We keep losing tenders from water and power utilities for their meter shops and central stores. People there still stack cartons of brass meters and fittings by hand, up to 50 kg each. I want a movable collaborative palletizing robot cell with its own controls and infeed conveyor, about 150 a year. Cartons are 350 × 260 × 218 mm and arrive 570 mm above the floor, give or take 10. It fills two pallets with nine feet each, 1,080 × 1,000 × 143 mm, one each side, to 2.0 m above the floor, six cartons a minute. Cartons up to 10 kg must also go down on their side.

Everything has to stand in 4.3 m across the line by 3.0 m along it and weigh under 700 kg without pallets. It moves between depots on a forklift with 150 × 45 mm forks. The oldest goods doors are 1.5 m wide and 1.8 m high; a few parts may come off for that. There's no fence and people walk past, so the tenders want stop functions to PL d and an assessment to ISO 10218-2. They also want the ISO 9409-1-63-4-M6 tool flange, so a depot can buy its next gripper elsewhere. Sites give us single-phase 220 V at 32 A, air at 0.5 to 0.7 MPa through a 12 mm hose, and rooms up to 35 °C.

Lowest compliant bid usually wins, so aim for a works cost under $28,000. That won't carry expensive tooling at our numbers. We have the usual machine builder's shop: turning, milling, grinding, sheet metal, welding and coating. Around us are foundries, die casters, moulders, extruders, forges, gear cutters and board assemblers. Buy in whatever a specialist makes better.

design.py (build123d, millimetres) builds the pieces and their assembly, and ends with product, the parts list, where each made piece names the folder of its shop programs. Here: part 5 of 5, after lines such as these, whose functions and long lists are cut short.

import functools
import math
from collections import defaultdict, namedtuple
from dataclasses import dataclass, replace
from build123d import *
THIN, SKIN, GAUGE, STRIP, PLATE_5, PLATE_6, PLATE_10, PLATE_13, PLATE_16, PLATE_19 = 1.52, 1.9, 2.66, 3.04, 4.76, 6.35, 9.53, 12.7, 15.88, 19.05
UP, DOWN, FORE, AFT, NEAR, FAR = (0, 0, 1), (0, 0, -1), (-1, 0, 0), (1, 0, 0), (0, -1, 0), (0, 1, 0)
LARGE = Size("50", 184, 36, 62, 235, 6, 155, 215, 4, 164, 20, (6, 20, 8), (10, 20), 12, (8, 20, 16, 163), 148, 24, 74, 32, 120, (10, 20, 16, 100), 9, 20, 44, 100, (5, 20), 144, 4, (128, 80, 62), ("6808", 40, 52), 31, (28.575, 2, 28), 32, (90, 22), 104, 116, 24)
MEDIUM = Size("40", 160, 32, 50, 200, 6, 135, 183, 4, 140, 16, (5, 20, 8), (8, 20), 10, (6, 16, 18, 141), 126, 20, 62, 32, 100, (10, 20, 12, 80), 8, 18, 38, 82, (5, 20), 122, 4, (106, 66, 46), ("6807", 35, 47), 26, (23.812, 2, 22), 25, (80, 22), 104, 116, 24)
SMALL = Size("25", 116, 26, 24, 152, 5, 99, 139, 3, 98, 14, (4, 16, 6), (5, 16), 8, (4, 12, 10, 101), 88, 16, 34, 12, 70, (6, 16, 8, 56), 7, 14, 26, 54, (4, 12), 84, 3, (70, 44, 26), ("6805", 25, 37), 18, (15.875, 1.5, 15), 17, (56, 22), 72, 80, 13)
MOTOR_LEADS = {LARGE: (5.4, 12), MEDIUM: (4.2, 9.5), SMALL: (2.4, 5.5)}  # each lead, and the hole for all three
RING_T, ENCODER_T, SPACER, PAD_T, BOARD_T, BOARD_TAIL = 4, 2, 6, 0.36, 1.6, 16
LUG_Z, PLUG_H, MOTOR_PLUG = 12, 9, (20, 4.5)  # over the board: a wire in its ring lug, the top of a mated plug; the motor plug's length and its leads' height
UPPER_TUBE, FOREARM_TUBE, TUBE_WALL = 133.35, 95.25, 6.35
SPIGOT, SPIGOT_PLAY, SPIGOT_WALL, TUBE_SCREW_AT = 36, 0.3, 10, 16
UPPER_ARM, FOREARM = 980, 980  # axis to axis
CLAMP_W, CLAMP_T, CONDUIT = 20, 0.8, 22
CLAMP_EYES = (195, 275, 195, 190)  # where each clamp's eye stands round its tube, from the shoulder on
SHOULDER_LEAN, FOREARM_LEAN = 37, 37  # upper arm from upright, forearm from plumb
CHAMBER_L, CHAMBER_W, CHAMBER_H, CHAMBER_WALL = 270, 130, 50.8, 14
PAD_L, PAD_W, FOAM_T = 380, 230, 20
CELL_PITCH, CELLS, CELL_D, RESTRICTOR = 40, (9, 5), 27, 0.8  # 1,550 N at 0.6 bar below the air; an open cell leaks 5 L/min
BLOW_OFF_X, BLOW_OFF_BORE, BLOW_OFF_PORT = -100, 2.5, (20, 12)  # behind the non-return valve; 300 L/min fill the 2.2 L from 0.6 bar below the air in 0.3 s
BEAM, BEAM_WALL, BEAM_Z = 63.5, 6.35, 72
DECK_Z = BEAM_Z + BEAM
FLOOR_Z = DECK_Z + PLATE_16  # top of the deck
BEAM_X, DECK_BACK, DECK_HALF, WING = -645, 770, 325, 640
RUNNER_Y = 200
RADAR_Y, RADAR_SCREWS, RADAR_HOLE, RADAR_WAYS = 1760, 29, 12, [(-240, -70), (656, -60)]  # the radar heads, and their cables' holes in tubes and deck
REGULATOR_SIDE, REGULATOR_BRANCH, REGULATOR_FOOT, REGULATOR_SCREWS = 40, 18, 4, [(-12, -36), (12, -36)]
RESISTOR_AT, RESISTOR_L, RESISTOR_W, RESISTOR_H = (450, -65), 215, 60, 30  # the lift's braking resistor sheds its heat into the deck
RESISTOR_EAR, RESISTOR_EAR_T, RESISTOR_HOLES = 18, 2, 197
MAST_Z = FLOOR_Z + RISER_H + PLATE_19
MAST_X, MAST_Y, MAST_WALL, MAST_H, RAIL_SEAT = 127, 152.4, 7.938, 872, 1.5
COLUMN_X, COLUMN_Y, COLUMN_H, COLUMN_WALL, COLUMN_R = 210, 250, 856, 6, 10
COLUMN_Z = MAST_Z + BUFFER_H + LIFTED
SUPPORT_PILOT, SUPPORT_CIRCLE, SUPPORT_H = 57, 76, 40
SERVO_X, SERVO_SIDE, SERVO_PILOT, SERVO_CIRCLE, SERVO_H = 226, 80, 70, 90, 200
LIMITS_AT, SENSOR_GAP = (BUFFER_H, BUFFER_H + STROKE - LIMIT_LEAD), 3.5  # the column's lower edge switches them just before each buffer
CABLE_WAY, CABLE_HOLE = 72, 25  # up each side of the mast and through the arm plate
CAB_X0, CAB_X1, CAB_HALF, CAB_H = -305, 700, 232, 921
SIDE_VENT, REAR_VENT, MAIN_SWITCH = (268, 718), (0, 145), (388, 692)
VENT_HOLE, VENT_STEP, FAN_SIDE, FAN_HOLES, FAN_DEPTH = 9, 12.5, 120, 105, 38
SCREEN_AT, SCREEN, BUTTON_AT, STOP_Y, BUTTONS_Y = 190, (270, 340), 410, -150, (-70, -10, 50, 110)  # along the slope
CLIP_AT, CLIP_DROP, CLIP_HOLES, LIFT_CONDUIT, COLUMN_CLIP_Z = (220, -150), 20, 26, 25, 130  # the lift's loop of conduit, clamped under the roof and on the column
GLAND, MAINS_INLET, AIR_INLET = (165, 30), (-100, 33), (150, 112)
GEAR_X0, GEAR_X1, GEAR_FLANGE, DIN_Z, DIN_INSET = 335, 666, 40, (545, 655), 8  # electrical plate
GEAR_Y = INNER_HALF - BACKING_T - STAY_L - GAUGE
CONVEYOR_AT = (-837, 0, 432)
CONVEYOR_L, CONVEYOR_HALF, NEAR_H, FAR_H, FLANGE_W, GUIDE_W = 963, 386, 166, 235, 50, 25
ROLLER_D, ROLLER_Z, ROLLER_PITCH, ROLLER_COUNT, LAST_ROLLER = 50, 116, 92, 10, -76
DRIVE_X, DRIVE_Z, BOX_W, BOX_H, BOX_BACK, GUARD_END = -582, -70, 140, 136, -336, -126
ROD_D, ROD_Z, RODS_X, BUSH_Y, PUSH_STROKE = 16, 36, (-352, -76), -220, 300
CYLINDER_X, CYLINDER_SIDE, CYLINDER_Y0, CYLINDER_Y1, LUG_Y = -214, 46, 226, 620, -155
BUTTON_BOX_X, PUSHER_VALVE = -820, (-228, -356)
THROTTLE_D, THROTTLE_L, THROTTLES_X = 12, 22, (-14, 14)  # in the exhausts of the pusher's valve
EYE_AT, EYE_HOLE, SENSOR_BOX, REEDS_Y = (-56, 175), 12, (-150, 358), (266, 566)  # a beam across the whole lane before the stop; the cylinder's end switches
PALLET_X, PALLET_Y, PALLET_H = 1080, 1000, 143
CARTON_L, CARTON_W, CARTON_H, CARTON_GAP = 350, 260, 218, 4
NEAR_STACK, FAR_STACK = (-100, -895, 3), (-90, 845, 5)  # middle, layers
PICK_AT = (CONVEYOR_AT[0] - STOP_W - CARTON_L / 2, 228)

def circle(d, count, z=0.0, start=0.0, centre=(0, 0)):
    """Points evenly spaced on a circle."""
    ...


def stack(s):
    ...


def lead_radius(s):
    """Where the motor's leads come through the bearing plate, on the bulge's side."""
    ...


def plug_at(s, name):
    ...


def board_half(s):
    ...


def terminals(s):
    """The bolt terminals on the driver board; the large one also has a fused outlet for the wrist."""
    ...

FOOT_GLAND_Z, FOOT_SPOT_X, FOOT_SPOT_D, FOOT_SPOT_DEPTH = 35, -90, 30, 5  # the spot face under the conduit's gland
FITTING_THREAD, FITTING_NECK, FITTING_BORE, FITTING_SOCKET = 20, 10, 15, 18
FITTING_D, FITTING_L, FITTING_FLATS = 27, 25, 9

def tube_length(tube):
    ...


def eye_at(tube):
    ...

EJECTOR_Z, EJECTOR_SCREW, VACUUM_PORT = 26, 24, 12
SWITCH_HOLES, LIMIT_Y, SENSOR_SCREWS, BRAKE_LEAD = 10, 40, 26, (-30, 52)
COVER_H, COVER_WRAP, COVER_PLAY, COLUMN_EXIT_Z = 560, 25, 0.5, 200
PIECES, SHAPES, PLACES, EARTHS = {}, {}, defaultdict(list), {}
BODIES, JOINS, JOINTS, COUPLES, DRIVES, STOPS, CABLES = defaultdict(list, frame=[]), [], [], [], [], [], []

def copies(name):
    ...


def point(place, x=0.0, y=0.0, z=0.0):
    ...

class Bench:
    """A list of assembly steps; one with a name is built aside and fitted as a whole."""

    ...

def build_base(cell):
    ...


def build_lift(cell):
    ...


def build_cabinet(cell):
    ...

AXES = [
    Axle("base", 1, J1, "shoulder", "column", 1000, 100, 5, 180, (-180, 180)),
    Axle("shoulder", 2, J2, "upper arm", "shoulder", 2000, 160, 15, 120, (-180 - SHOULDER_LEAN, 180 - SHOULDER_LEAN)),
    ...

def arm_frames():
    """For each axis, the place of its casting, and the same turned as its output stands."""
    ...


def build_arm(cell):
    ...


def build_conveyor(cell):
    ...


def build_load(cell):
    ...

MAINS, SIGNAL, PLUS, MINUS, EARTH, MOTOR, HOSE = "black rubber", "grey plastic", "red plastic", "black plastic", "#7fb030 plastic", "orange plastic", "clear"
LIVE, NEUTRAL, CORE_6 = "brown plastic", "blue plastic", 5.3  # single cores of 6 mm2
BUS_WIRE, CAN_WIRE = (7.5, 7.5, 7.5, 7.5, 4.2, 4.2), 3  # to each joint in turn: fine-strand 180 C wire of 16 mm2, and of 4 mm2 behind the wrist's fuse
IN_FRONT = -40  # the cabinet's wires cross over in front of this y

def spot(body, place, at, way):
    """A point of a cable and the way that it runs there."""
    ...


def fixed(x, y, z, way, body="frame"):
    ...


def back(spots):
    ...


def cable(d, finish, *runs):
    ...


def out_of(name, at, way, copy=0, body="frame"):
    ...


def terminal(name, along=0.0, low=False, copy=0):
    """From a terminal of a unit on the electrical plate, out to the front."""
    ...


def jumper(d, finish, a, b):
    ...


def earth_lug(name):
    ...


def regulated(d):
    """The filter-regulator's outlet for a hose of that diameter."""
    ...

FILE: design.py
def wire_cabinet():
    switch = lambda x: out_of("Main switch", (x, -25, -35), NEAR)
    cable(13, MAINS, out_of("Mains socket", (0, 0, -24), DOWN), [fixed(-160, -195, 320, AFT), fixed(280, -195, 340, AFT), fixed(MAIN_SWITCH[0] - 12, -192, 480, UP)], back(switch(-12)))
    cable(13, MAINS, switch(12), [fixed(MAIN_SWITCH[0] + 6, -130, FLOOR_Z + DIN_Z[0] + 36, FAR)], back(terminal("Breaker")))
    for finish, pole in ((LIVE, -4), (NEUTRAL, 4)):
        for a, b in (
            (terminal("Breaker", 2 * pole, True), terminal("Mains filter", pole - 14)),
            (terminal("Mains filter", pole + 14), terminal("Contactor", pole + 8)),
            (terminal("Mains filter", pole), terminal("Logic breaker", pole)),
            (terminal("Contactor", pole, True), terminal("Contactor", pole + 8, copy=1)),
            (terminal("Contactor", pole - 14, True, 1), terminal("Supply breaker", pole)),
            (terminal("Contactor", pole, True, 1), terminal("Supply breaker", pole, copy=1)),
            (terminal("Contactor", pole + 14, True, 1), terminal("Drive breaker", pole)),
        ):
            jumper(CORE_6, finish, a, b)
    for d, finish, a, b in (
        (7, MAINS, terminal("Logic breaker", 4, True), terminal("Logic supply", -12, True)),
        (7, MAINS, terminal("Logic breaker", -4, True), terminal("Release supply", -18)),
        *[(10, MAINS, terminal("Supply breaker", 0, True, k), terminal("Bus supply", -18, copy=k)) for k in (0, 1)],
        (8.5, MAINS, terminal("Drive breaker", -4.5, True), terminal("Lift drive", -22)),
        (8.5, MAINS, terminal("Drive breaker", 4.5, True), terminal("Conveyor drive", -20)),
        *[(BUS_WIRE[0], colour, terminal("Bus supply", along, copy=k), terminal(block, 10 * k - 10, True)) for k in (0, 1) for colour, along, block in ((PLUS, 5, "Plus block"), (MINUS, 15, "Minus block"))],
        (BUS_WIRE[0], PLUS, terminal("Plus block", -8), terminal("Bus breaker", low=True)),
        (BUS_WIRE[0], PLUS, terminal("Bus breaker", 6), terminal("Braking module", 10)),
        (BUS_WIRE[0], MINUS, terminal("Minus block", 10, True), terminal("Braking module", 20)),
        (CORE_6, EARTH, terminal("Minus block", 11), terminal("Terminal block", -19)),
        (3, MINUS, terminal("Release supply", 20), terminal("Minus block", 2)),
        (4, PLUS, terminal("Plus block", 8), terminal("Line fuse")),
        (3, PLUS, terminal("Line fuse", low=True), terminal("Safety relay", -18, True)),
        (4, SIGNAL, terminal("Logic supply", -20), terminal("Motion controller", 85)),
        (4, SIGNAL, terminal("Logic supply", 20), terminal("Safety relay", 18, True)),
        (4, SIGNAL, terminal("Logic supply", 26), terminal("Radar controller", 16, True)),
        (4, SIGNAL, terminal("Radar controller", -16), terminal("Safety relay", 18)),
        (4, SIGNAL, terminal("Radar controller", -10), terminal("Motion controller", 15)),
        *[(3, SIGNAL, terminal("Safety relay", 6 + 6 * k), terminal("Contactor", -15, copy=k)) for k in (0, 1)],
        (4, SIGNAL, terminal("Safety relay", 12, True), terminal("Lift drive", 29)),
        (4, SIGNAL, terminal("Safety relay", 6, True), terminal("Conveyor drive", 8)),
        (4, SIGNAL, terminal("Safety relay", 0, True), terminal("Motion controller", 5)),
        (4, SIGNAL, terminal("Motion controller", 75), terminal("Lift drive", -10)),
        (4, SIGNAL, terminal("Motion controller", 65), terminal("Conveyor drive")),
    ):
        jumper(d, finish, a, b)
    cable(CORE_6, EARTH, out_of("Mains socket", (5, 0, -24), DOWN), back(earth_lug("inlet")))
    cable(CORE_6, EARTH, earth_lug("plate"), [fixed(GEAR_X1 - 88, GEAR_Y - 60, FLOOR_Z + sum(DIN_Z) / 2, NEAR)], back(terminal("Terminal block", 19, True)[:1]))
    # The switch panel's earth lead and its fan's cable hang in loops, so that it can be stood on the floor beside the cabinet
    slack = [(510, -210, 525, FORE), (480, -210, 470, DOWN), (480, -210, 170, DOWN), (535, -205, 115, AFT), (590, -200, 170, UP), (600, -150, 600, UP)]
    for name, along, low, way in (
        ("inlet", -19, True, [(-200, -205, 30, AFT), (330, -205, 40, AFT), (560, -135, 420, UP)]),
        ("roof", -6, False, [(300, -20, 780, (1, -0.5, -1))]),
        ("Side panel", 6, False, [(300, 150, 690, NEAR), (420, -70, 715, AFT)]),
        ("Switch panel", 19, False, slack),
        ("Rear panel", 10, True, [(660, -100, 540, FORE)]),
        ("Front panel", -10, True, [(-230, -160, 230, AFT), (330, -180, 230, AFT), (590, -110, 430, UP)]),
        ("deck", 0, True, [(600, -120, 70, UP), (610, -100, 440, UP)]),
    ):
        cable(CORE_6, EARTH, earth_lug(name), [fixed(x, y, FLOOR_Z + z, on) for x, y, z, on in way], back(terminal("Terminal block", along, low)))

    def along_the_deck(start, end, lane):
        """From the cabinet's tall end, past the mast's bed and up in front of the units."""
        x, _, z = end[-1][1]
        way = [(-150, -190 - lane, FLOOR_Z + 60, AFT), (335, -190 - lane, FLOOR_Z + 60, AFT), (x, -150 - lane, z - 90, UP)]
        cable(4, SIGNAL, start, [fixed(*p) for p in way], back(end))

    along_the_deck(out_of("Dump valve", (-7, -15, 60), NEAR), terminal("Safety relay", -12, True), 0)
    along_the_deck(out_of("Pressure switch", (-7, -3, 55), UP), terminal("Motion controller", -55), 5)
    # The inlet's hose stands in a loop, so that the front panel comes off for the filter's bowl
    slack = [(-235, 165, 160, UP), (-235, 175, 270, UP), (-245, 135, 312, NEAR), (-255, 95, 270, DOWN), (-248, 125, 160, DOWN)]
    cable(12, HOSE, out_of("Air inlet", (0, 0, -26), DOWN), [fixed(x, y, FLOOR_Z + z, on) for x, y, z, on in slack], back(out_of("Filter regulator", (-REGULATOR_SIDE / 2, 0, AIR_INLET[1]), FORE)))
    cable(6, HOSE, regulated(6), [fixed(-205, 85, FLOOR_Z + 100, FORE), fixed(-262, 70, FLOOR_Z + 50, DOWN)], back(out_of("Dump valve", (-35, 8, 16), FORE)))
    cable(4, HOSE, regulated(4), [fixed(-200, 30, FLOOR_Z + 110, (-1, -1, -0.3)), fixed(-260, -12, FLOOR_Z + 48, DOWN)], back(out_of("Pressure switch", (-35, 4, 16), FORE)))

    # The outriggers' radar cables lie inside the tubes, and part at a plug where an outrigger comes off
    (x, y), (rear_x, rear_y), low = *RADAR_WAYS, BEAM_Z + BEAM_WALL + 6
    outlet = lambda k, x=0: out_of("Radar", (x, -20, 12), NEAR, k)
    into_cabinet = lambda dy: [fixed(BEAM_X + 40, y + dy, BEAM_Z - 16, AFT), fixed(x - 40, y + dy, DECK_Z - 30, AFT), fixed(x + dy, y + abs(dy) - 2, DECK_Z, UP), fixed(x + dy, y + abs(dy) - 2, FLOOR_Z + 8, UP)]
    along_the_deck(outlet(2) + [fixed(BEAM_X - 50, y - 80, BEAM_Z - 16, FAR)] + into_cabinet(0), terminal("Radar controller", -16, True), 10)
    for k, side, along, lane in ((4, 1, -8, 15), (5, -1, 0, 20)):
        tube = [(BEAM_X, side * RADAR_Y, BEAM_Z - 4, UP), (BEAM_X + 12, side * (RADAR_Y - 30), low + 6, (0, -side, 0)), (BEAM_X + 12, y + side * 30, low + 6, (0, -side, 0)), (BEAM_X, y + side * 2.5, BEAM_Z, DOWN)]
        along_the_deck(outlet(k) + [fixed(*p) for p in tube] + into_cabinet(2.5 * side), terminal("Radar controller", along, True), lane)
    for k, at in ((0, BEAM_X - BEAM / 2 - 30), (1, rear_x + 80)):  # each far head of the base hangs on the line of the near one
        cable(4, SIGNAL, outlet(k), [fixed(at, side * RUNNER_Y, BEAM_Z - 6, NEAR) for side in (1, -1)], back(outlet(k + 2, 10 - 20 * k)))
    way = [(rear_x + 40, rear_y - 70, BEAM_Z - 14, (-1, 1, 0)), (rear_x, rear_y, DECK_Z - 30, UP), (rear_x, rear_y, FLOOR_Z + 30, UP), (620, -130, FLOOR_Z + 480, UP)]
    cable(4, SIGNAL, outlet(3), [fixed(*p) for p in way], back(terminal("Radar controller", 8, True)))

    def overhead(d, start, end):
        """From under the roof, down in front of the units."""
        x, _, z = end[-1][1]
        cable(d, SIGNAL, start, [fixed(x, IN_FRONT - 40, z + 50, DOWN)], back(end))

    overhead(6, out_of("Touch screen", (0, -90, -42), DOWN), terminal("Motion controller", -85))
    overhead(4, out_of("Emergency stop", (0, 0, -48), DOWN) + [fixed(540, -120, FLOOR_Z + 700, FORE)], terminal("Safety relay", -6))
    for k, end in enumerate((terminal("Safety relay"), terminal("Motion controller", 33), terminal("Motion controller", 41))):
        overhead(4, out_of("Push button", (0, 0, -42), DOWN, k) + [fixed(560, min(BUTTONS_Y[k] - 30, 20), FLOOR_Z + 665, (-1, -1, -0.3))], end)
    for dy, end in ((-4, terminal("Release supply", 12)), (4, terminal("Safety relay", -12))):
        x, _, z = end[-1][1]
        cable(3, PLUS, out_of("Release button", (0, dy, -42), DOWN), [fixed(582 + dy, 35, FLOOR_Z + 690, NEAR), fixed(x, IN_FRONT - 40, z + 50, DOWN)], back(end))
    for k in range(2):
        overhead(4, out_of("Signal lamp", (0, 0, -20), DOWN, k) + [fixed(290, -110 * k, FLOOR_Z + 760, (1, -0.3, -1))], terminal("Motion controller", -70 + 8 * k))
    slack = [(330, -165, 650, DOWN), (330, -175, 330, DOWN), (385, -175, 275, AFT), (440, -170, 330, UP), (450, -140, 690, UP), (500, -110, 745, AFT)]
    overhead(4, out_of("Fan", (52, 30, FAN_DEPTH), UP) + [fixed(x, y, FLOOR_Z + z, on) for x, y, z, on in slack], terminal("Logic supply"))
    cable(4, SIGNAL, out_of("Fan", (-52, -30, FAN_DEPTH), UP, 1), [fixed(640, -130, 420, UP)], [fixed(560, IN_FRONT - 50, FLOOR_Z + DIN_Z[0] - 70, UP)], back(terminal("Logic supply", 12, True)))

    for d, finish, y, along in ((8, MOTOR, -8, 22), (6, SIGNAL, 8, 12)):
        cable(d, finish, out_of("Lift motor", (SERVO_SIDE / 2 + 16, y, SERVO_H - 45), AFT), [fixed(325, -60 + y, MAST_Z + SERVO_H - 70, (0.3, -1, 0)), fixed(450, -130, FLOOR_Z + 200, AFT)], back(terminal("Lift drive", along)))
    cable(6, MAINS, out_of("Lift resistor", (RESISTOR_L / 2 - RESISTOR_EAR, -RESISTOR_W / 4, RESISTOR_H / 2), AFT), [fixed(580, -80, FLOOR_Z + 55, UP), fixed(560, -80, FLOOR_Z + 150, (-0.4, 0, 1))], back(terminal("Lift drive", -5)))
    y, z = BRAKE_LEAD
    way = [(MAST_X / 2 + 4, y, MAST_Z + z, AFT), (85, y - 10, MAST_Z + 20, DOWN), (130, -85, MAST_Z + 8, (1, -0.4, 0)), (320, -95, MAST_Z + 8, AFT), (450, -120, FLOOR_Z + 130, AFT)]
    cable(4, SIGNAL, out_of("Screw brake", (35, -28, z - SUPPORT_H), AFT), [fixed(*p) for p in way], back(terminal("Lift drive", 17)))
    for k, z in enumerate(LIMITS_AT):
        side = MAST_X / 2 + 7
        cable(3, SIGNAL, out_of("Limit switch", (15, SENSOR_SCREWS, 7), AFT, k), [fixed(side, LIMIT_Y + 32, MAST_Z + z + 8, DOWN), *[fixed(side, LIMIT_Y + 37, MAST_Z + 30, DOWN)] * k, fixed(side + 22, 76 + 4 * k, MAST_Z + 8, (1, 0.3, 0)), fixed(180, 92, MAST_Z + 8, AFT), fixed(300, 85, MAST_Z + 8, (1, -0.5, 0)), fixed(335, -50, MAST_Z + 40, NEAR), fixed(450, -110, FLOOR_Z + 160, AFT)], back(terminal("Lift drive", 6 * k)))


def wire_conveyor():
    y, z = GLAND[0], FLOOR_Z + GLAND[1]
    home = Pos(*CONVEYOR_AT)
    under = lambda x, across, way: spot("frame", home, (x, across, -14), way)

    def outward(dy, dz):
        """Through the gland, over the deck and up under the conveyor's end."""
        way = [(CAB_X0 + 30, y, z, FORE), (CAB_X0 - 34, y, z, FORE), (-480, 110, FLOOR_Z + 11, (-1, -0.7, 0)), (-670, -70, FLOOR_Z + 12, (-1, -1, 0.1)), (-835, -255, 240, (-0.5, -0.4, 0.8)), (-885, -275, 370, (-0.5, 0, 0.8))]
        return [fixed(a, b + dy, c + dz, along) for a, b, c, along in way]

    def from_plate(end, lift):
        x, _, height = end[-1][1]
        return end + [fixed(x - 70, IN_FRONT - 60, height, FORE), fixed(310, 20, 480 + lift, FAR), fixed(200, 195, 400 + lift, FORE), fixed(-140, 195, 260 + lift, FORE)]

    cable(6, MAINS, from_plate(terminal("Conveyor drive", 20), 0), outward(0, -5.3), [under(-150, -260, FORE), under(-460, -60, (-1, 0.6, 0)), spot("frame", home, (DRIVE_X, -50, DRIVE_Z), NEAR)], back(out_of("Gearmotor", (0, 0, 195), UP)))
    cable(4, MAINS, from_plate(terminal("Safety relay", -6, True), 8), outward(6.2, 0), [under(-150, -240, (-1, 1, 0)), under(-600, 310, FORE), under(BUTTON_BOX_X + 90, 345, (-1, 1, -0.2)), spot("frame", home, (BUTTON_BOX_X + 20, CONVEYOR_HALF + 30, 30), UP)], back(out_of("Stop button box", (0, -34, 30), NEAR)))
    socket = lambda x: out_of("Sensor box", (x, -14, -8), NEAR)
    cable(4, MAINS, from_plate(terminal("Motion controller", -45), 16), outward(-6.2, 0), [under(-110, -200, FAR), under(-122, 290, FAR)], back(socket(26)))
    cable(4, MAINS, socket(10), [under(-90, 290, AFT), spot("frame", home, (-44, 305, 10), (0, 1, 1)), spot("frame", home, (-22, 335, 90), UP), spot("frame", home, (-15, 280, 172), NEAR)], back(out_of("Carton switch", (0, 18, 12), FAR)))
    outside = lambda x, z, way: spot("frame", home, (x, CONVEYOR_HALF + 18, z), way)
    cable(3, MAINS, out_of("Sensor box", (20, 14, -8), FAR), [outside(-120, 20, UP), outside(-90, EYE_AT[1] - 20, (0.3, 0, 1))], back(out_of("Photo eye", (10, 0, 18), AFT)))
    reed = lambda k, way: back(out_of("Reed switch", (CYLINDER_SIDE / 2 + 1, 0, 0), way, k))
    cable(3, MAINS, socket(-20), [spot("frame", home, (-165, 300, 15), (0, -1, 1))], reed(0, AFT))
    cable(3, MAINS, out_of("Sensor box", (-10, 14, -8), FAR), [spot("frame", home, (-170, 530, ROD_Z), FAR)], reed(1, AFT))
    cable(4, EARTH, earth_lug("conveyor"), [spot("frame", home, (DRIVE_X + 57, BOX_BACK + 40, DRIVE_Z - 45), FAR), spot("frame", home, (DRIVE_X + 55, -135, DRIVE_Z - 20), FAR), spot("frame", home, (DRIVE_X + 37, -112, DRIVE_Z - 10), FORE)], back(out_of("Gearmotor", (18, 0, 195), UP)))
    cable(4, MAINS, from_plate(terminal("Motion controller", -35), 24), outward(0, 0), back(out_of("Pusher valve", (74, 0, -18), AFT)))
    cable(6, HOSE, out_of("Dump valve", (-7, 22, 16), FAR), outward(0, 5.3), out_of("Pusher valve", (0, 11 + THROTTLE_L, -24), NEAR), back(out_of("Pusher valve", (0, 11, -24), FAR)))
    for x, along in ((-12, CYLINDER_Y0 + 20), (12, CYLINDER_Y1 - 20)):
        cable(6, HOSE, out_of("Pusher valve", (x, 11, -12), FAR), [spot("frame", home, (CYLINDER_X + x, along - 70, -30), FAR)], back(out_of("Cylinder", (0, CYLINDER_SIDE / 2, along), FAR)))

def from_plug(k, name):
    """Where a wire leaves its ring lug, lying flat, or the top of its mated plug."""
    s = AXES[k].shell.size
    return Vector(*plug_at(s, name), stack(s).driver + BOARD_T + (LUG_Z if name in terminals(s) else PLUG_H)), name in terminals(s)


def over_and_down(plug, to, d):
    """From a lug or plug, level over the board, and down at that place, with bends of three diameters."""
    (start, flat), r = plug, 3 * d
    way, up = (Vector(*to, start.Z) - start).normalized(), Vector(0, 0, 0 if flat else r)
    end = Vector(*to, start.Z) + up
    first = [(start, way)] if flat else [(start, UP), (start + up + way * r, way)]
    return [(tuple(p), tuple(on)) for p, on in first + [(end - way * r, way), (end - Vector(0, 0, r), DOWN)]]


def through_tube(k, frames, plug, across, d):
    """From a joint's board down its cable tube, out of the output flange."""
    axle, place = AXES[k], frames[k][0]
    s, z = axle.shell.size, stack(axle.shell.size)
    inside = over_and_down(plug, across, d) + [((*across, z.floor), DOWN)]
    return [spot(axle.case_link, place, *p) for p in inside] + [spot(axle.output_link, place, (*across, z.face - s.web + 4), DOWN)]


def through_spout(k, frames, plug, lane, d):
    """From a joint's board, over its edge, down beside the motor and into the spout."""
    axle, place = AXES[k], frames[k][0]
    shell, s = axle.shell, axle.shell.size
    gap, side, wide = (s.case / 2 + s.barrel / 2 - s.wall) / 2, lane * (d + 0.5), lane * s.board / 5
    inside = over_and_down(plug, (math.sqrt(gap**2 - wide**2), wide), d) + [((gap, side, shell.height + 3.5 * d), DOWN)]
    inside += [((gap + 3.5 * d, side, shell.height), AFT), ((shell.reach + SPIGOT, side, shell.height), AFT)] if shell.tube else []
    return [spot(axle.case_link, place, *p) for p in inside]


def up_the_column(side, x, y, dz):
    """In through the column's bush, up its duct and through the arm plate."""
    z, top = COLUMN_Z + COLUMN_EXIT_Z + dz, COLUMN_Z + COLUMN_H
    return [fixed(side * (COLUMN_X / 2 - 3), 0.9 * y, z, (-side, 0, 0), "column"), fixed(side * x, y, z + 30, UP, "column"), fixed(side * x, y, top + 10, UP, "column")]


def wire_arm():
    frames = arm_frames()

    # A corrugated conduit hangs in a loop beside the column, with slack for the lift's stroke
    (x, clip_y), fall, eye = CLIP_AT, COLUMN_X / 2 + CLIP_DROP, FLOOR_Z + CAB_H - SKIN - CLIP_DROP
    r, low = -clip_y / 2, COLUMN_Z - 40
    loop = [fixed(*p) for p in ((x + 14, clip_y, eye, FORE), (fall + r, clip_y, eye, FORE), (fall, clip_y, eye - r, DOWN), (fall, clip_y, low, DOWN), (fall, -r, low - r, FAR), (fall, 0, low, UP))]
    loop += [fixed(fall, 0, COLUMN_Z + COLUMN_CLIP_Z + dz, UP, "column") for dz in (-14, 14)]
    cable(LIFT_CONDUIT, MAINS, loop)

    def lift_loop(end, *lane):
        x, _, z = end[-1][1]
        return end + [fixed(x - 50, clip_y + 30, z + 40, (-1, -0.3, 1)), fixed(280, clip_y, eye - 50, (-0.2, 0, 1))] + loop + up_the_column(1, *lane)

    # The ring lugs of the wire that comes and of the wire that goes on share a terminal; only the wrist's current passes through a board, and its fuse
    for finish, lane, source in ((PLUS, 1, terminal("Bus breaker", -6)), (MINUS, -1, terminal("Minus block", -9)), (SIGNAL, 0, terminal("Motion controller", -10))):
        for k, d in enumerate(BUS_WIRE if lane else [CAN_WIRE] * 6):
            across = (0, lane * (d / 2 + 0.3)) if lane else (BUS_WIRE[k] / 2 + 1.5, 0)
            leaves, arrives = {1: ("wrist" if k == 4 else "plus", "plus"), -1: ("minus", "minus"), 0: ("bus on", "bus in")}[lane]
            start, end = from_plug(k - 1, leaves), from_plug(k, arrives)
            first = lift_loop(source, *((CABLE_WAY + 1.5, 4 * lane, 0) if lane else (CABLE_WAY, 10, 2))) if k == 0 else through_spout(k - 1, frames, start, lane, d) if k < 3 else through_tube(k - 1, frames, start, across, d)
            cable(d, finish, first, back(through_tube(k, frames, end, across, d) if k < 2 else through_spout(k, frames, end, lane, d)))
    # The release line comes from the safety relay to J1's bus plug, and goes on in the bus cable
    cable(2, PLUS, lift_loop(terminal("Safety relay", -18), CABLE_WAY + 4.5, 8.5, -3), back(through_tube(0, frames, from_plug(0, "bus in"), (8, 0), 2)))

    for k, (axle, (place, _)) in enumerate(zip(AXES, frames)):
        s, z = axle.shell.size, stack(axle.shell.size)
        run = lambda *points: [spot(axle.case_link, place, *p) for p in points]
        lead, d, rim = lead_radius(s), MOTOR_LEADS[s][0], board_half(s) + 4
        pad, top = plug_at(s, "motor")[0], z.driver + BOARD_T + MOTOR_PLUG[1]
        x = pad - MOTOR_PLUG[0] * s.legs / LARGE.legs
        for phase, aside in ((-1, -0.8), (0, 0.4), (1, 0.8)):
            hole = circle(1.16 * d, 3, 0, 180, (-lead, 0))[-phase][:2]
            cable(d, MOTOR, run(((*hole, z.stator + s.stator[2]), UP), ((*hole, z.plate), UP), ((x - 3 * d, aside * s.legs, top - 3 * d), UP), ((x, phase * s.legs, top), AFT), ((pad, phase * s.legs, top), AFT)))
        for name, side, radius, height in (("brake", -1, s.brake[0] / 2, z.plate + 5), ("encoders", 1, s.studs / 2 + 4, z.encoder + ENCODER_T / 2)):
            x, y, top = from_plug(k, name)[0]
            cable(1.6, SIGNAL, run(((0, side * radius, height), (0, side, 0)), ((x, side * rim, z.driver), UP), ((x, (y + side * rim) / 2, top + 6), (0, -side, 0)), ((x, y, top), DOWN)))

    # The conduit, with its loops at the base and the elbow; the air hose and the valve's cable lie in it
    mouth = COLUMN_Z + COLUMN_H + PLATE_19 + FOOT_GLAND_Z
    eyes = [spot(link, PLACES[f"Conduit clamp {tube:.0f}"][k], (eye_at(tube), 0, 0), UP) for tube, link in ((UPPER_TUBE, "upper arm"), (FOREARM_TUBE, "forearm")) for k in (0, 1)]
    in_gland = lambda z: out_of("Conduit gland", (0, 0, z), UP, body="column")
    conduit = in_gland(FITTING_L - FITTING_SOCKET) + in_gland(FITTING_L) + [fixed(-180, -35, mouth + 100, UP, "column")]
    conduit += [fixed(-112, -100, 1625, (1, -1, 0), "column"), fixed(-62, -160, 1550, DOWN, "shoulder"), fixed(-125, -118, 1472, (-1, 1, 0), "shoulder"), fixed(-200, -35, 1545, (-0.2, 0.6, 0.8), "shoulder"), fixed(-135, 95, 1705, (0.3, 0.5, 0.8), "upper arm"), eyes[0]]
    conduit += [spot("upper arm", PLACES["Upper arm tube"][0] * Rot(0, 0, sum(CLAMP_EYES[:2]) / 2), (eye_at(UPPER_TUBE) - 1, 0, tube_length(UPPER_TUBE) / 2), (0, 0.2, 1)), eyes[1]]
    conduit += [fixed(-390, 190, 2370, (0.7, -0.6, 0.3), "upper arm"), fixed(-330, 20, 2380, (-0.3, -1, -0.1), "upper arm"), fixed(-600, -75, 2295, (-1, 0.1, -0.4), "elbow"), eyes[2]]
    conduit += [spot("forearm", PLACES["Forearm tube"][0] * Rot(0, 0, CLAMP_EYES[2] + 5), (eye_at(FOREARM_TUBE) - 2, 0, tube_length(FOREARM_TUBE) / 2), UP), eyes[3], fixed(-1090, -30, 1640, (0, 0.1, -1), "forearm"), fixed(-1118, -10, 1555, (-0.6, 0.2, -0.8), "forearm")]
    cable(CONDUIT, MAINS, conduit)
    round_wrist = lambda dx: [fixed(-1160 + dx, 20, 1512, (-0.6, 0.8, 0), "forearm"), fixed(-1105 + dx, 110, 1570, (0.3, 0.3, 1), "wrist"), fixed(-1108 + dx, 135, 1720, (0, 0.4, 1), "wrist")]
    on_valve = lambda x: back(out_of("Vacuum valve", (x, 22, 16), FAR, body="wrist"))
    inlet = regulated(8) + [fixed(-185, 110, 480, UP), fixed(-260, 20, 820, UP), fixed(-215, 0, 880, AFT), fixed(-165, 0, 810, DOWN)]
    cable(8, HOSE, inlet, up_the_column(-1, CABLE_WAY + 2, 0, 0), [fixed(8 - CABLE_WAY, 0, mouth - 24, UP, "column")], in_gland(-3), conduit, round_wrist(0), on_valve(0))
    cable(4, SIGNAL, lift_loop(terminal("Motion controller", -20), CABLE_WAY, -10, 2), [fixed(30, 25, mouth - 8, FORE, "column")], in_gland(-FITTING_NECK), conduit, round_wrist(8), on_valve(12))
    feed = out_of("Vacuum valve", (-22, 22, 16), FAR, body="wrist") + [fixed(-1085, 200, 1660, DOWN, "wrist"), fixed(-1090, 225, 1530, (-0.4, 0, -0.9), "wrist"), fixed(-1200, 230, 1468, FORE, "hand"), fixed(-1420, 200, 1530, FORE, "hand"), fixed(-1455, 180, 1470, (0.5, 0, -0.9), "hand")]
    # The switch's lead and both hoses hang slack enough for half a turn of the gripper each way
    signal = [fixed(-1068, 190, 1655, DOWN, "wrist"), fixed(-1068, 235, 1550, (0, 0.6, -0.8), "wrist"), fixed(-1062, 268, 1485, DOWN, "hand"), fixed(-1062, 236, 1450, NEAR, "hand"), fixed(-1072, 194, 1470, (-0.3, -1, 0), "hand")]
    cable(4, SIGNAL, out_of("Vacuum valve", (18, 22, 16), FAR, body="wrist"), signal, back(out_of("Vacuum switch", (0, 0, 16), UP, body="hand")))
    cable(6, HOSE, feed, back(out_of("Ejector", (0, 0, 36), UP, body="hand")))
    blow = [fixed(-1080, 191, 1660, DOWN, "wrist"), fixed(-1084, 240, 1505, (-0.4, 0.3, -0.9), "wrist"), fixed(-1175, 262, 1445, (-1, 0, -0.2), "hand"), fixed(-1258, 250, 1438, (-0.8, -0.6, 0), "hand")]
    cable(6, HOSE, out_of("Vacuum valve", (-11, 22, 16), FAR, body="wrist"), blow, back(out_of("Blow-off nozzle", (0, *BLOW_OFF_PORT), FAR, body="hand")))


# ---------------------------------------------------------------- the show


def over_the_carton(lift):
    """The joint values that lay the foam on the carton at the end stop, with the column at that height."""
    frames = arm_frames()
    shoulder, tool = Vector(point(frames[1][0])), Vector(point(PLACES["Foam pad"][0]))
    wrist_over_foam = point(frames[4][0])[2] - tool.Z
    reach = math.sqrt(math.hypot(*PICK_AT) ** 2 - tool.Y**2)
    rise = CONVEYOR_AT[2] + ROLLER_Z + ROLLER_D / 2 + CARTON_H + wrist_over_foam - shoulder.Z - lift + 0.2
    span = math.hypot(reach, rise)
    at_shoulder, at_wrist = (math.degrees(math.acos((a**2 + span**2 - b**2) / (2 * a * span))) for a, b in ((UPPER_ARM, FOREARM), (FOREARM, UPPER_ARM)))
    slope = math.degrees(math.atan2(rise, reach))
    upper, fore = 90 - slope - at_shoulder - SHOULDER_LEAN, FOREARM_LEAN - (90 + slope - at_wrist)
    base = math.degrees(math.atan2(tool.Y, reach) - math.atan2(PICK_AT[1], -PICK_AT[0]))
    return {name: round(v, 2) for name, v in {"base": base, "shoulder": upper, "elbow": fore - upper, "forearm roll": 0, "wrist pitch": -fore, "tool roll": -base}.items()}


def show():
    low, raised, pick = -230, 400, over_the_carton(-230)
    laid = PALLET_H + NEAR_STACK[2] * CARTON_H - (CONVEYOR_AT[2] + ROLLER_Z + ROLLER_D / 2)
    return [
        {"move": {"conveyor": 540, "pusher": PUSH_STROKE - 4, **pick, "forearm roll": 25, "tool roll": -40}, "seconds": 1.2},
        {"move": {"pusher": 0, "forearm roll": 0, "tool roll": pick["tool roll"]}, "seconds": 0.6},
        {"move": {"lift": low}, "seconds": 0.8},
        {"move": {"lift": low}, "seconds": 0.3},  # the ejector draws
        {"move": {"lift": low + raised, "carton.slide": raised}, "seconds": 1.2},
        {"move": {"base": pick["base"] + 90, "carton.turn": 90}, "seconds": 1.2},
        {"move": {"lift": low + laid, "carton.slide": laid}, "seconds": 0.7},
        {"move": {"lift": low + laid}, "seconds": 0.3},  # the blow-off lets go
        {"move": {"lift": 150, "shoulder": -8, "elbow": -15, "wrist pitch": 23}, "seconds": 0.8},
    ]


def build():
    cell = Bench()
    for part in (build_base, build_lift, build_cabinet, build_arm, build_conveyor, build_load):
        part(cell)
    for part in (wire_cabinet, wire_conveyor, wire_arm):
        part()
    return cell.steps

if __name__ == "__main__":
    order = build()
    assembly = Compound(
        children=[
            *copies("Deck plate"),  # Deck plate
            *copies("Front beam"),  # Front beam
            *copies("Fork tube"),  # Fork tube
            *copies("Runner"),  # Runner
            *copies("Foot box"),  # Foot box
            *copies("Radar bracket"),  # Radar bracket
            *copies("Radar"),  # Radar
            *copies("Cap screw M6x10"),  # Cap screw M6x10
            *copies("Pallet stop"),  # Pallet stop
            *copies("Earth stud"),  # Earth stud
            *copies("Earth lug"),  # Earth lug
            *copies("Toothed washer"),  # Toothed washer
            *copies("Nut M6"),  # Nut M6
            *copies("Outrigger"),  # Outrigger
            *copies("Fish plate"),  # Fish plate
            *copies("Tube plug"),  # Tube plug
            *copies("Cap screw M10x90"),  # Cap screw M10x90
            *copies("Foot pad"),  # Foot pad
            *copies("Foot spindle"),  # Foot spindle
            *copies("Nut M16"),  # Nut M16
            *copies("Damping foot pad"),  # Damping foot pad
            *copies("Damping foot spindle"),  # Damping foot spindle
            *copies("Damping sole"),  # Damping sole
            *copies("Mast bed"),  # Mast bed
            *copies("Mast"),  # Mast
            *copies("Buffer"),  # Buffer
            *copies("Rail"),  # Rail
            *copies("Rail block"),  # Rail block
            *copies("Cap screw M6x20"),  # Cap screw M6x20
            *copies("Limit switch"),  # Limit switch
            *copies("Cap screw M4x20"),  # Cap screw M4x20
            *copies("Ball screw"),  # Ball screw
            *copies("Ball nut"),  # Ball nut
            *copies("Top buffer"),  # Top buffer
            *copies("Shaft end plate"),  # Shaft end plate
            *copies("Cap screw M8x20"),  # Cap screw M8x20
            *copies("Push tube"),  # Push tube
            *copies("Cap screw M5x25"),  # Cap screw M5x25
            *copies("Push head"),  # Push head
            *copies("Cap screw M6x25"),  # Cap screw M6x25
            *copies("Dowel 6x24"),  # Dowel 6x24
            *copies("Key 6x20"),  # Key 6x20
            *copies("Screw brake"),  # Screw brake
            *copies("Screw brake disc"),  # Screw brake disc
            *copies("Screw bearing case"),  # Screw bearing case
            *copies("Screw bearing ring"),  # Screw bearing ring
            *copies("Cap screw M3x25"),  # Cap screw M3x25
            *copies("Lock nut M20"),  # Lock nut M20
            *copies("Cap screw M8x30"),  # Cap screw M8x30
            *copies("Motor plate"),  # Motor plate
            *copies("Washer M8"),  # Washer M8
            *copies("Lift motor"),  # Lift motor
            *copies("Lift motor shaft"),  # Lift motor shaft
            *copies("Cap screw M6x18"),  # Cap screw M6x18
            *copies("Key 5x20"),  # Key 5x20
            *copies("Screw pulley"),  # Screw pulley
            *copies("Set screw M5x8"),  # Set screw M5x8
            *copies("Motor pulley"),  # Motor pulley
            *copies("Lift belt"),  # Lift belt
            *copies("Riser"),  # Riser
            *copies("Cap screw M12x80"),  # Cap screw M12x80
            *copies("Column"),  # Column
            *copies("Mount shim"),  # Mount shim
            *copies("Block mount"),  # Block mount
            *copies("Cap screw M6x16"),  # Cap screw M6x16
            *copies("Cable clip"),  # Cable clip
            *copies("Cable bush"),  # Cable bush
            *copies("Column cover"),  # Column cover
            *copies("Button screw M4x8"),  # Button screw M4x8
            *copies("Spherical washer"),  # Spherical washer
            *copies("Arm plate"),  # Arm plate
            *copies("Countersunk screw M10x40"),  # Countersunk screw M10x40
            *copies("Cap screw M12x50"),  # Cap screw M12x50
            *copies("Electrical plate"),  # Electrical plate
            *copies("Clinch nut M5"),  # Clinch nut M5
            *copies("Bus supply"),  # Bus supply
            *copies("Button screw M5x8"),  # Button screw M5x8
            *copies("Lift drive"),  # Lift drive
            *copies("Release supply"),  # Release supply
            *copies("Mains filter"),  # Mains filter
            *copies("Conveyor drive"),  # Conveyor drive
            *copies("Motion controller"),  # Motion controller
            *copies("Braking module"),  # Braking module
            *copies("Mounting rail"),  # Mounting rail
            *copies("End clamp"),  # End clamp
            *copies("Breaker"),  # Breaker
            *copies("Contactor"),  # Contactor
            *copies("Supply breaker"),  # Supply breaker
            *copies("Drive breaker"),  # Drive breaker
            *copies("Logic breaker"),  # Logic breaker
            *copies("Logic supply"),  # Logic supply
            *copies("Bus breaker"),  # Bus breaker
            *copies("Line fuse"),  # Line fuse
            *copies("Safety relay"),  # Safety relay
            *copies("Radar controller"),  # Radar controller
            *copies("Plus block"),  # Plus block
            *copies("Minus block"),  # Minus block
            *copies("Terminal block"),  # Terminal block
            *copies("Dump valve"),  # Dump valve
            *copies("Cap screw M4x35"),  # Cap screw M4x35
            *copies("Pressure switch"),  # Pressure switch
            *copies("Filter regulator"),  # Filter regulator
            *copies("Lift resistor"),  # Lift resistor
            *copies("Roof"),  # Roof
            *copies("Front wall"),  # Front wall
            *copies("Rear wall"),  # Rear wall
            *copies("Front backing"),  # Front backing
            *copies("Rear backing"),  # Rear backing
            *copies("Side frame"),  # Side frame
            *copies("Side backing"),  # Side backing
            *copies("Switch bracket"),  # Switch bracket
            *copies("Main switch"),  # Main switch
            *copies("Weld stud"),  # Weld stud
            *copies("Touch screen"),  # Touch screen
            *copies("Emergency stop"),  # Emergency stop
            *copies("Panel nut M22"),  # Panel nut M22
            *copies("Push button"),  # Push button
            *copies("Release button"),  # Release button
            *copies("Signal lamp"),  # Signal lamp
            *copies("Cable gland"),  # Cable gland
            *copies("Panel nut M25"),  # Panel nut M25
            *copies("Mains socket"),  # Mains socket
            *copies("Stay"),  # Stay
            *copies("Countersunk screw M4x12"),  # Countersunk screw M4x12
            *copies("Switch panel"),  # Switch panel
            *copies("Weld pin"),  # Weld pin
            *copies("Fan"),  # Fan
            *copies("Button screw M4x12"),  # Button screw M4x12
            *copies("Clinch nut M4"),  # Clinch nut M4
            *copies("Main switch plate"),  # Main switch plate
            *copies("Main switch handle"),  # Main switch handle
            *copies("Side panel"),  # Side panel
            *copies("Front panel"),  # Front panel
            *copies("Air inlet"),  # Air inlet
            *copies("Rear panel"),  # Rear panel
            *copies("Arm foot"),  # Arm foot
            *copies("Cap screw M10x35"),  # Cap screw M10x35
            *copies("Conduit gland"),  # Conduit gland
            *copies("Rotor shaft 50"),  # Rotor shaft 50
            *copies("Motor rotor 50 1000 W"),  # Motor rotor 50 1000 W
            *copies("Bearing 6808 inner ring"),  # Bearing 6808 inner ring
            *copies("Bearing 6808 outer ring"),  # Bearing 6808 outer ring
            *copies("Reducer 50-100 case"),  # Reducer 50-100 case
            *copies("Reducer 50-100 output"),  # Reducer 50-100 output
            *copies("Reducer 50-100 input"),  # Reducer 50-100 input
            *copies("Motor case 50"),  # Motor case 50
            *copies("Stator 50 1000 W"),  # Stator 50 1000 W
            *copies("Wave washer 50"),  # Wave washer 50
            *copies("Bearing plate 50"),  # Bearing plate 50
            *copies("Cap screw M4x100"),  # Cap screw M4x100
            *copies("Base brake"),  # Base brake
            *copies("Base brake disc"),  # Base brake disc
            *copies("Motor encoder ring 50"),  # Motor encoder ring 50
            *copies("Set screw M2x4"),  # Set screw M2x4
            *copies("Cable tube 50"),  # Cable tube 50
            *copies("Stud M3x28"),  # Stud M3x28
            *copies("Heat post"),  # Heat post
            *copies("Encoder board 50"),  # Encoder board 50
            *copies("Output encoder ring 50"),  # Output encoder ring 50
            *copies("J1 housing"),  # J1 housing
            *copies("Spacer 6"),  # Spacer 6
            *copies("Board carrier 50"),  # Board carrier 50
            *copies("Tube bush 50"),  # Tube bush 50
            *copies("Countersunk screw M3x8"),  # Countersunk screw M3x8
            *copies("Thermal pad 50"),  # Thermal pad 50
            *copies("Driver board 50"),  # Driver board 50
            *copies("Cap screw M3x18"),  # Cap screw M3x18
            *copies("Dowel 5x12"),  # Dowel 5x12
            *copies("Output flange 50"),  # Output flange 50
            *copies("Cap screw M10x20"),  # Cap screw M10x20
            *copies("Countersunk screw M6x20"),  # Countersunk screw M6x20
            *copies("Dowel 10x20"),  # Dowel 10x20
            *copies("Sealing band 50"),  # Sealing band 50
            *copies("Motor rotor 50 2000 W"),  # Motor rotor 50 2000 W
            *copies("Reducer 50-160 case"),  # Reducer 50-160 case
            *copies("Reducer 50-160 output"),  # Reducer 50-160 output
            *copies("Reducer 50-160 input"),  # Reducer 50-160 input
            *copies("Stator 50 2000 W"),  # Stator 50 2000 W
            *copies("Brake 50"),  # Brake 50
            *copies("Brake disc 50"),  # Brake disc 50
            *copies("J2 housing"),  # J2 housing
            *copies("Upper arm tube"),  # Upper arm tube
            *copies("Rotor shaft 40"),  # Rotor shaft 40
            *copies("Motor rotor 40 1000 W"),  # Motor rotor 40 1000 W
            *copies("Bearing 6807 inner ring"),  # Bearing 6807 inner ring
            *copies("Bearing 6807 outer ring"),  # Bearing 6807 outer ring
            *copies("Reducer 40-120 case"),  # Reducer 40-120 case
            *copies("Reducer 40-120 output"),  # Reducer 40-120 output
            *copies("Reducer 40-120 input"),  # Reducer 40-120 input
            *copies("Motor case 40"),  # Motor case 40
            *copies("Stator 40 1000 W"),  # Stator 40 1000 W
            *copies("Wave washer 40"),  # Wave washer 40
            *copies("Bearing plate 40"),  # Bearing plate 40
            *copies("Cap screw M4x80"),  # Cap screw M4x80
            *copies("Brake 40"),  # Brake 40
            *copies("Brake disc 40"),  # Brake disc 40
            *copies("Motor encoder ring 40"),  # Motor encoder ring 40
            *copies("Cable tube 40"),  # Cable tube 40
            *copies("Encoder board 40"),  # Encoder board 40
            *copies("Output encoder ring 40"),  # Output encoder ring 40
            *copies("J3 housing"),  # J3 housing
            *copies("Board carrier 40"),  # Board carrier 40
            *copies("Tube bush 40"),  # Tube bush 40
            *copies("Output flange 40"),  # Output flange 40
            *copies("Countersunk screw M6x16"),  # Countersunk screw M6x16
            *copies("J4 housing"),  # J4 housing
            *copies("Countersunk screw M5x20"),  # Countersunk screw M5x20
            *copies("Dowel 8x20"),  # Dowel 8x20
            *copies("Sealing band 40"),  # Sealing band 40
            *copies("Forearm root"),  # Forearm root
            *copies("Forearm tube"),  # Forearm tube
            *copies("Rotor shaft 25"),  # Rotor shaft 25
            *copies("Motor rotor 25 400 W"),  # Motor rotor 25 400 W
            *copies("Bearing 6805 inner ring"),  # Bearing 6805 inner ring
            *copies("Bearing 6805 outer ring"),  # Bearing 6805 outer ring
            *copies("Key 4x12"),  # Key 4x12
            *copies("Reducer 25-100 case"),  # Reducer 25-100 case
            *copies("Reducer 25-100 output"),  # Reducer 25-100 output
            *copies("Reducer 25-100 input"),  # Reducer 25-100 input
            *copies("Motor case 25"),  # Motor case 25
            *copies("Stator 25 400 W"),  # Stator 25 400 W
            *copies("Wave washer 25"),  # Wave washer 25
            *copies("Bearing plate 25"),  # Bearing plate 25
            *copies("Cap screw M3x60"),  # Cap screw M3x60
            *copies("Brake 25"),  # Brake 25
            *copies("Brake disc 25"),  # Brake disc 25
            *copies("Motor encoder ring 25"),  # Motor encoder ring 25
            *copies("Cable tube 25"),  # Cable tube 25
            *copies("Encoder board 25"),  # Encoder board 25
            *copies("Output encoder ring 25"),  # Output encoder ring 25
            *copies("J5 housing"),  # J5 housing
            *copies("Cap screw M4x12"),  # Cap screw M4x12
            *copies("Board carrier 25"),  # Board carrier 25
            *copies("Tube bush 25"),  # Tube bush 25
            *copies("Thermal pad 25"),  # Thermal pad 25
            *copies("Driver board 25"),  # Driver board 25
            *copies("Output flange 25"),  # Output flange 25
            *copies("Countersunk screw M5x16"),  # Countersunk screw M5x16
            *copies("J6 housing"),  # J6 housing
            *copies("Tool flange"),  # Tool flange
            *copies("Countersunk screw M6x30"),  # Countersunk screw M6x30
            *copies("Dowel 6x12"),  # Dowel 6x12
            *copies("Countersunk screw M4x16"),  # Countersunk screw M4x16
            *copies("Dowel 5x16"),  # Dowel 5x16
            *copies("Sealing band 25"),  # Sealing band 25
            *copies("Tool band"),  # Tool band
            *copies("Cap seal 50"),  # Cap seal 50
            *copies("Cap 50"),  # Cap 50
            *copies("Cap screw M4x16"),  # Cap screw M4x16
            *copies("Cap seal 40"),  # Cap seal 40
            *copies("Cap 40"),  # Cap 40
            *copies("Cap seal 25"),  # Cap seal 25
            *copies("Cap 25"),  # Cap 25
            *copies("Cap screw M3x14"),  # Cap screw M3x14
            *copies("Cap stud M3x49"),  # Cap stud M3x49
            *copies("Cap stud M3x79"),  # Cap stud M3x79
            *copies("Valve plate"),  # Valve plate
            *copies("Cap screw M3x8"),  # Cap screw M3x8
            *copies("Vacuum valve"),  # Vacuum valve
            *copies("Gripper stem"),  # Gripper stem
            *copies("Vacuum chamber"),  # Vacuum chamber
            *copies("Gripper lid"),  # Gripper lid
            *copies("Suction plate"),  # Suction plate
            *copies("Button screw M5x16"),  # Button screw M5x16
            *copies("Foam pad"),  # Foam pad
            *copies("Non-return valve"),  # Non-return valve
            *copies("Vacuum switch"),  # Vacuum switch
            *copies("Blow-off nozzle"),  # Blow-off nozzle
            *copies("Ejector"),  # Ejector
            *copies("Cap screw M4x30"),  # Cap screw M4x30
            *copies("Conduit clamp 133"),  # Conduit clamp 133
            *copies("Conduit clamp 95"),  # Conduit clamp 95
            *copies("Leg tie"),  # Leg tie
            *copies("Leg"),  # Leg
            *copies("Leg head"),  # Leg head
            *copies("Leg sole"),  # Leg sole
            *copies("Near frame"),  # Near frame
            *copies("Clinch nut M6"),  # Clinch nut M6
            *copies("Drive box"),  # Drive box
            *copies("Chain guard"),  # Chain guard
            *copies("Cap screw M6x12"),  # Cap screw M6x12
            *copies("Gearmotor"),  # Gearmotor
            *copies("Gearmotor shaft"),  # Gearmotor shaft
            *copies("Motor sprocket"),  # Motor sprocket
            *copies("Idler axle"),  # Idler axle
            *copies("Idler sprocket"),  # Idler sprocket
            *copies("Idler bearing ring"),  # Idler bearing ring
            *copies("Idler collar"),  # Idler collar
            *copies("Button screw M6x50"),  # Button screw M6x50
            *copies("Carriage"),  # Carriage
            *copies("Linear bush"),  # Linear bush
            *copies("Guide rod"),  # Guide rod
            *copies("Cap screw M5x14"),  # Cap screw M5x14
            *copies("Roller"),  # Roller
            *copies("Roller axle"),  # Roller axle
            *copies("Button screw M8x16"),  # Button screw M8x16
            *copies("Chain"),  # Chain
            *copies("Far frame"),  # Far frame
            *copies("Side guide"),  # Side guide
            *copies("End stop"),  # End stop
            *copies("Stop ear"),  # Stop ear
            *copies("Carton switch"),  # Carton switch
            *copies("Button screw M6x10"),  # Button screw M6x10
            *copies("Pusher"),  # Pusher
            *copies("Pusher rib"),  # Pusher rib
            *copies("Pusher post"),  # Pusher post
            *copies("Cylinder"),  # Cylinder
            *copies("Piston rod"),  # Piston rod
            *copies("Nut M10"),  # Nut M10
            *copies("Chain cover"),  # Chain cover
            *copies("Cover end"),  # Cover end
            *copies("Hold down"),  # Hold down
            *copies("Cover comb"),  # Cover comb
            *copies("Stud M4x45"),  # Stud M4x45
            *copies("Drive box lid"),  # Drive box lid
            *copies("Motor guard"),  # Motor guard
            *copies("Guard side"),  # Guard side
            *copies("Stop button box"),  # Stop button box
            *copies("Cap screw M4x10"),  # Cap screw M4x10
            *copies("Pusher valve"),  # Pusher valve
            *copies("Cap screw M4x40"),  # Cap screw M4x40
            *copies("Photo eye"),
            *copies("Sensor box"),  # Sensor box
            *copies("Cap screw M4x22"),  # Cap screw M4x22
            *copies("Reed switch"),  # Reed switch
            *copies("Dock post"),  # Dock post
            *copies("Dock arm"),  # Dock arm
            *copies("Pallet"),  # Pallet
            *copies("Carton"),  # Carton
        ]
    )
    product = {
        "name": "Collaborative palletizing cell",
        "yearly": 150,
        "pieces": PIECES,
        "bodies": BODIES,
        "joins": JOINS,
        "joints": JOINTS,
        "stops": STOPS,
        "couples": COUPLES,
        "drives": DRIVES,
        "tools": [{"on": "Foam pad-1", "at": point(PLACES["Foam pad"][0]), "payload_kg": 50}],
        # 220 V 32 A, in 6 mm2: mains socket, main switch, residual current breaker, filter; from there through their breaker to the logic supply and the release supply, and through two contactors in series
        #   to the breakers of both bus supplies (2.5 mm2) and of lift drive and conveyor drive (1.5 mm2).
        #   The socket's earth pin goes to a stud of its own on the deck and on to the earth terminals, where the leads of plate, deck, roof, all four panels and the 48 V minus meet; the conveyor is earthed through its motor's cable.
        # 48 V 125 A: the two bus supplies in parallel, a 160 A block for each pole, the C80 bus breaker (it is sure to trip at 116 A, and bears the peaks for a minute), and behind it the braking module
        #   and a 16 mm2 pair to J1, J2, J3 and J4; from J4's 30 A fuse a 4 mm2 pair to J5 and J6.
        #   Each board drives its joint's motor (three leads; at peak 125 A in the shoulder, 109 in the base, 87 in elbow and forearm, 21 in the wrist) and reads its two encoders (3.3 V). The controller keeps the sum under 125 A, and its mean under 80.
        # 48 V 2 A, the release line: plus block, line fuse, two delayed contacts of the safety relay, then beside the CAN pair from board to board. It alone feeds the six brakes (7 W each) and the bridges' gate drivers.
        #   To free a person, with the relay open and the bus dead: while the release button is held, the release supply feeds this line and the boards' processors, and the brake of the one axis chosen on the screen opens.
        #   That axis is pushed by hand; shoulder and elbow sink slowly on their shorted windings.
        # 24 V 10 A: logic supply to the controller, the safety relay, the radar controller with its six heads, and both fans. The controller serves the screen, two buttons, two lamps, pressure switch, pusher valve,
        #   the sensor box (carton switch, the cylinder's two switches), and by one cable both coils of the vacuum valve and the vacuum switch. It lifts only on vacuum, and sets the load down when the air pressure falls.
        # The lift drive has the lift motor with its brake and encoder, the screw's brake and encoder, both limit switches, and the braking resistor with its thermal switch; the conveyor drive has the gearmotor.
        # The radar's outer zone slows the arm. Its inner zone and both stop buttons break the safety relay, for a stop of category 1: the instant contacts drop the dump valve and the conveyor drive and tell the controller,
        #   which ramps arm and lift to rest in 0.6 s; after 0.8 s the delayed contacts open the release line (no torque, brakes shut), drop both contactors and take the torque off the lift drive.
        #   The relay closes again only on the console's first button, which is wired straight to its monitored reset input.
        #   With 50 kg the base turns at 90 degrees a second at most, so that this ramp asks 230 N of the 270 N that the foam passes at the vacuum switch's setting.
        # Air, 0.5 MPa: from the inlet through the filter-regulator to the pressure switch, through the dump valve to the pusher's valve, whose exhausts are throttled, and its cylinder, and up the column and the conduit to the vacuum valve.
        #   Without current it feeds the ejector and keeps the blow-off shut, so a load stays held. To let go, it shuts the ejector and blows into the chamber for 0.3 s; the arm leaves once the vacuum switch has dropped.
        "cables": CABLES,
        "order": order,
        "show": show(),
        # The radial dowels' holes are reamed through socket and flange in one pass
        "tolerances": {"together": [[socket, f"Output flange {s.name}"] for socket, s in (("Arm foot", LARGE), ("J1 housing", LARGE), ("J4 housing", MEDIUM), ("Forearm root", MEDIUM), ("J6 housing", SMALL))]},
        "spec": {"grams": 555000, "volts": 220, "watts": 6700, "mates": [["Tool flange-1", "PCD 63"]],
                 "loads": [{"on": "Suction plate-1", "newtons": 490, "way": DOWN}, {"on": "End stop-1", "newtons": 340, "way": AFT}],
                 "flows": [{"of": "air", "bar": 0.6, "in": point(PLACES["Foam pad"][0], z=FOAM_T / 2), "out": point(PLACES["Vacuum chamber"][0], CHAMBER_WALL / 2 - CHAMBER_L / 2, 0, EJECTOR_Z), "bore": RESTRICTOR},
                           {"of": "air", "bar": 0.6, "in": point(PLACES["Blow-off nozzle"][0], 0, BLOW_OFF_PORT[0] - 3, BLOW_OFF_PORT[1]), "out": point(PLACES["Foam pad"][0], z=FOAM_T / 2), "bore": RESTRICTOR}]},
    }
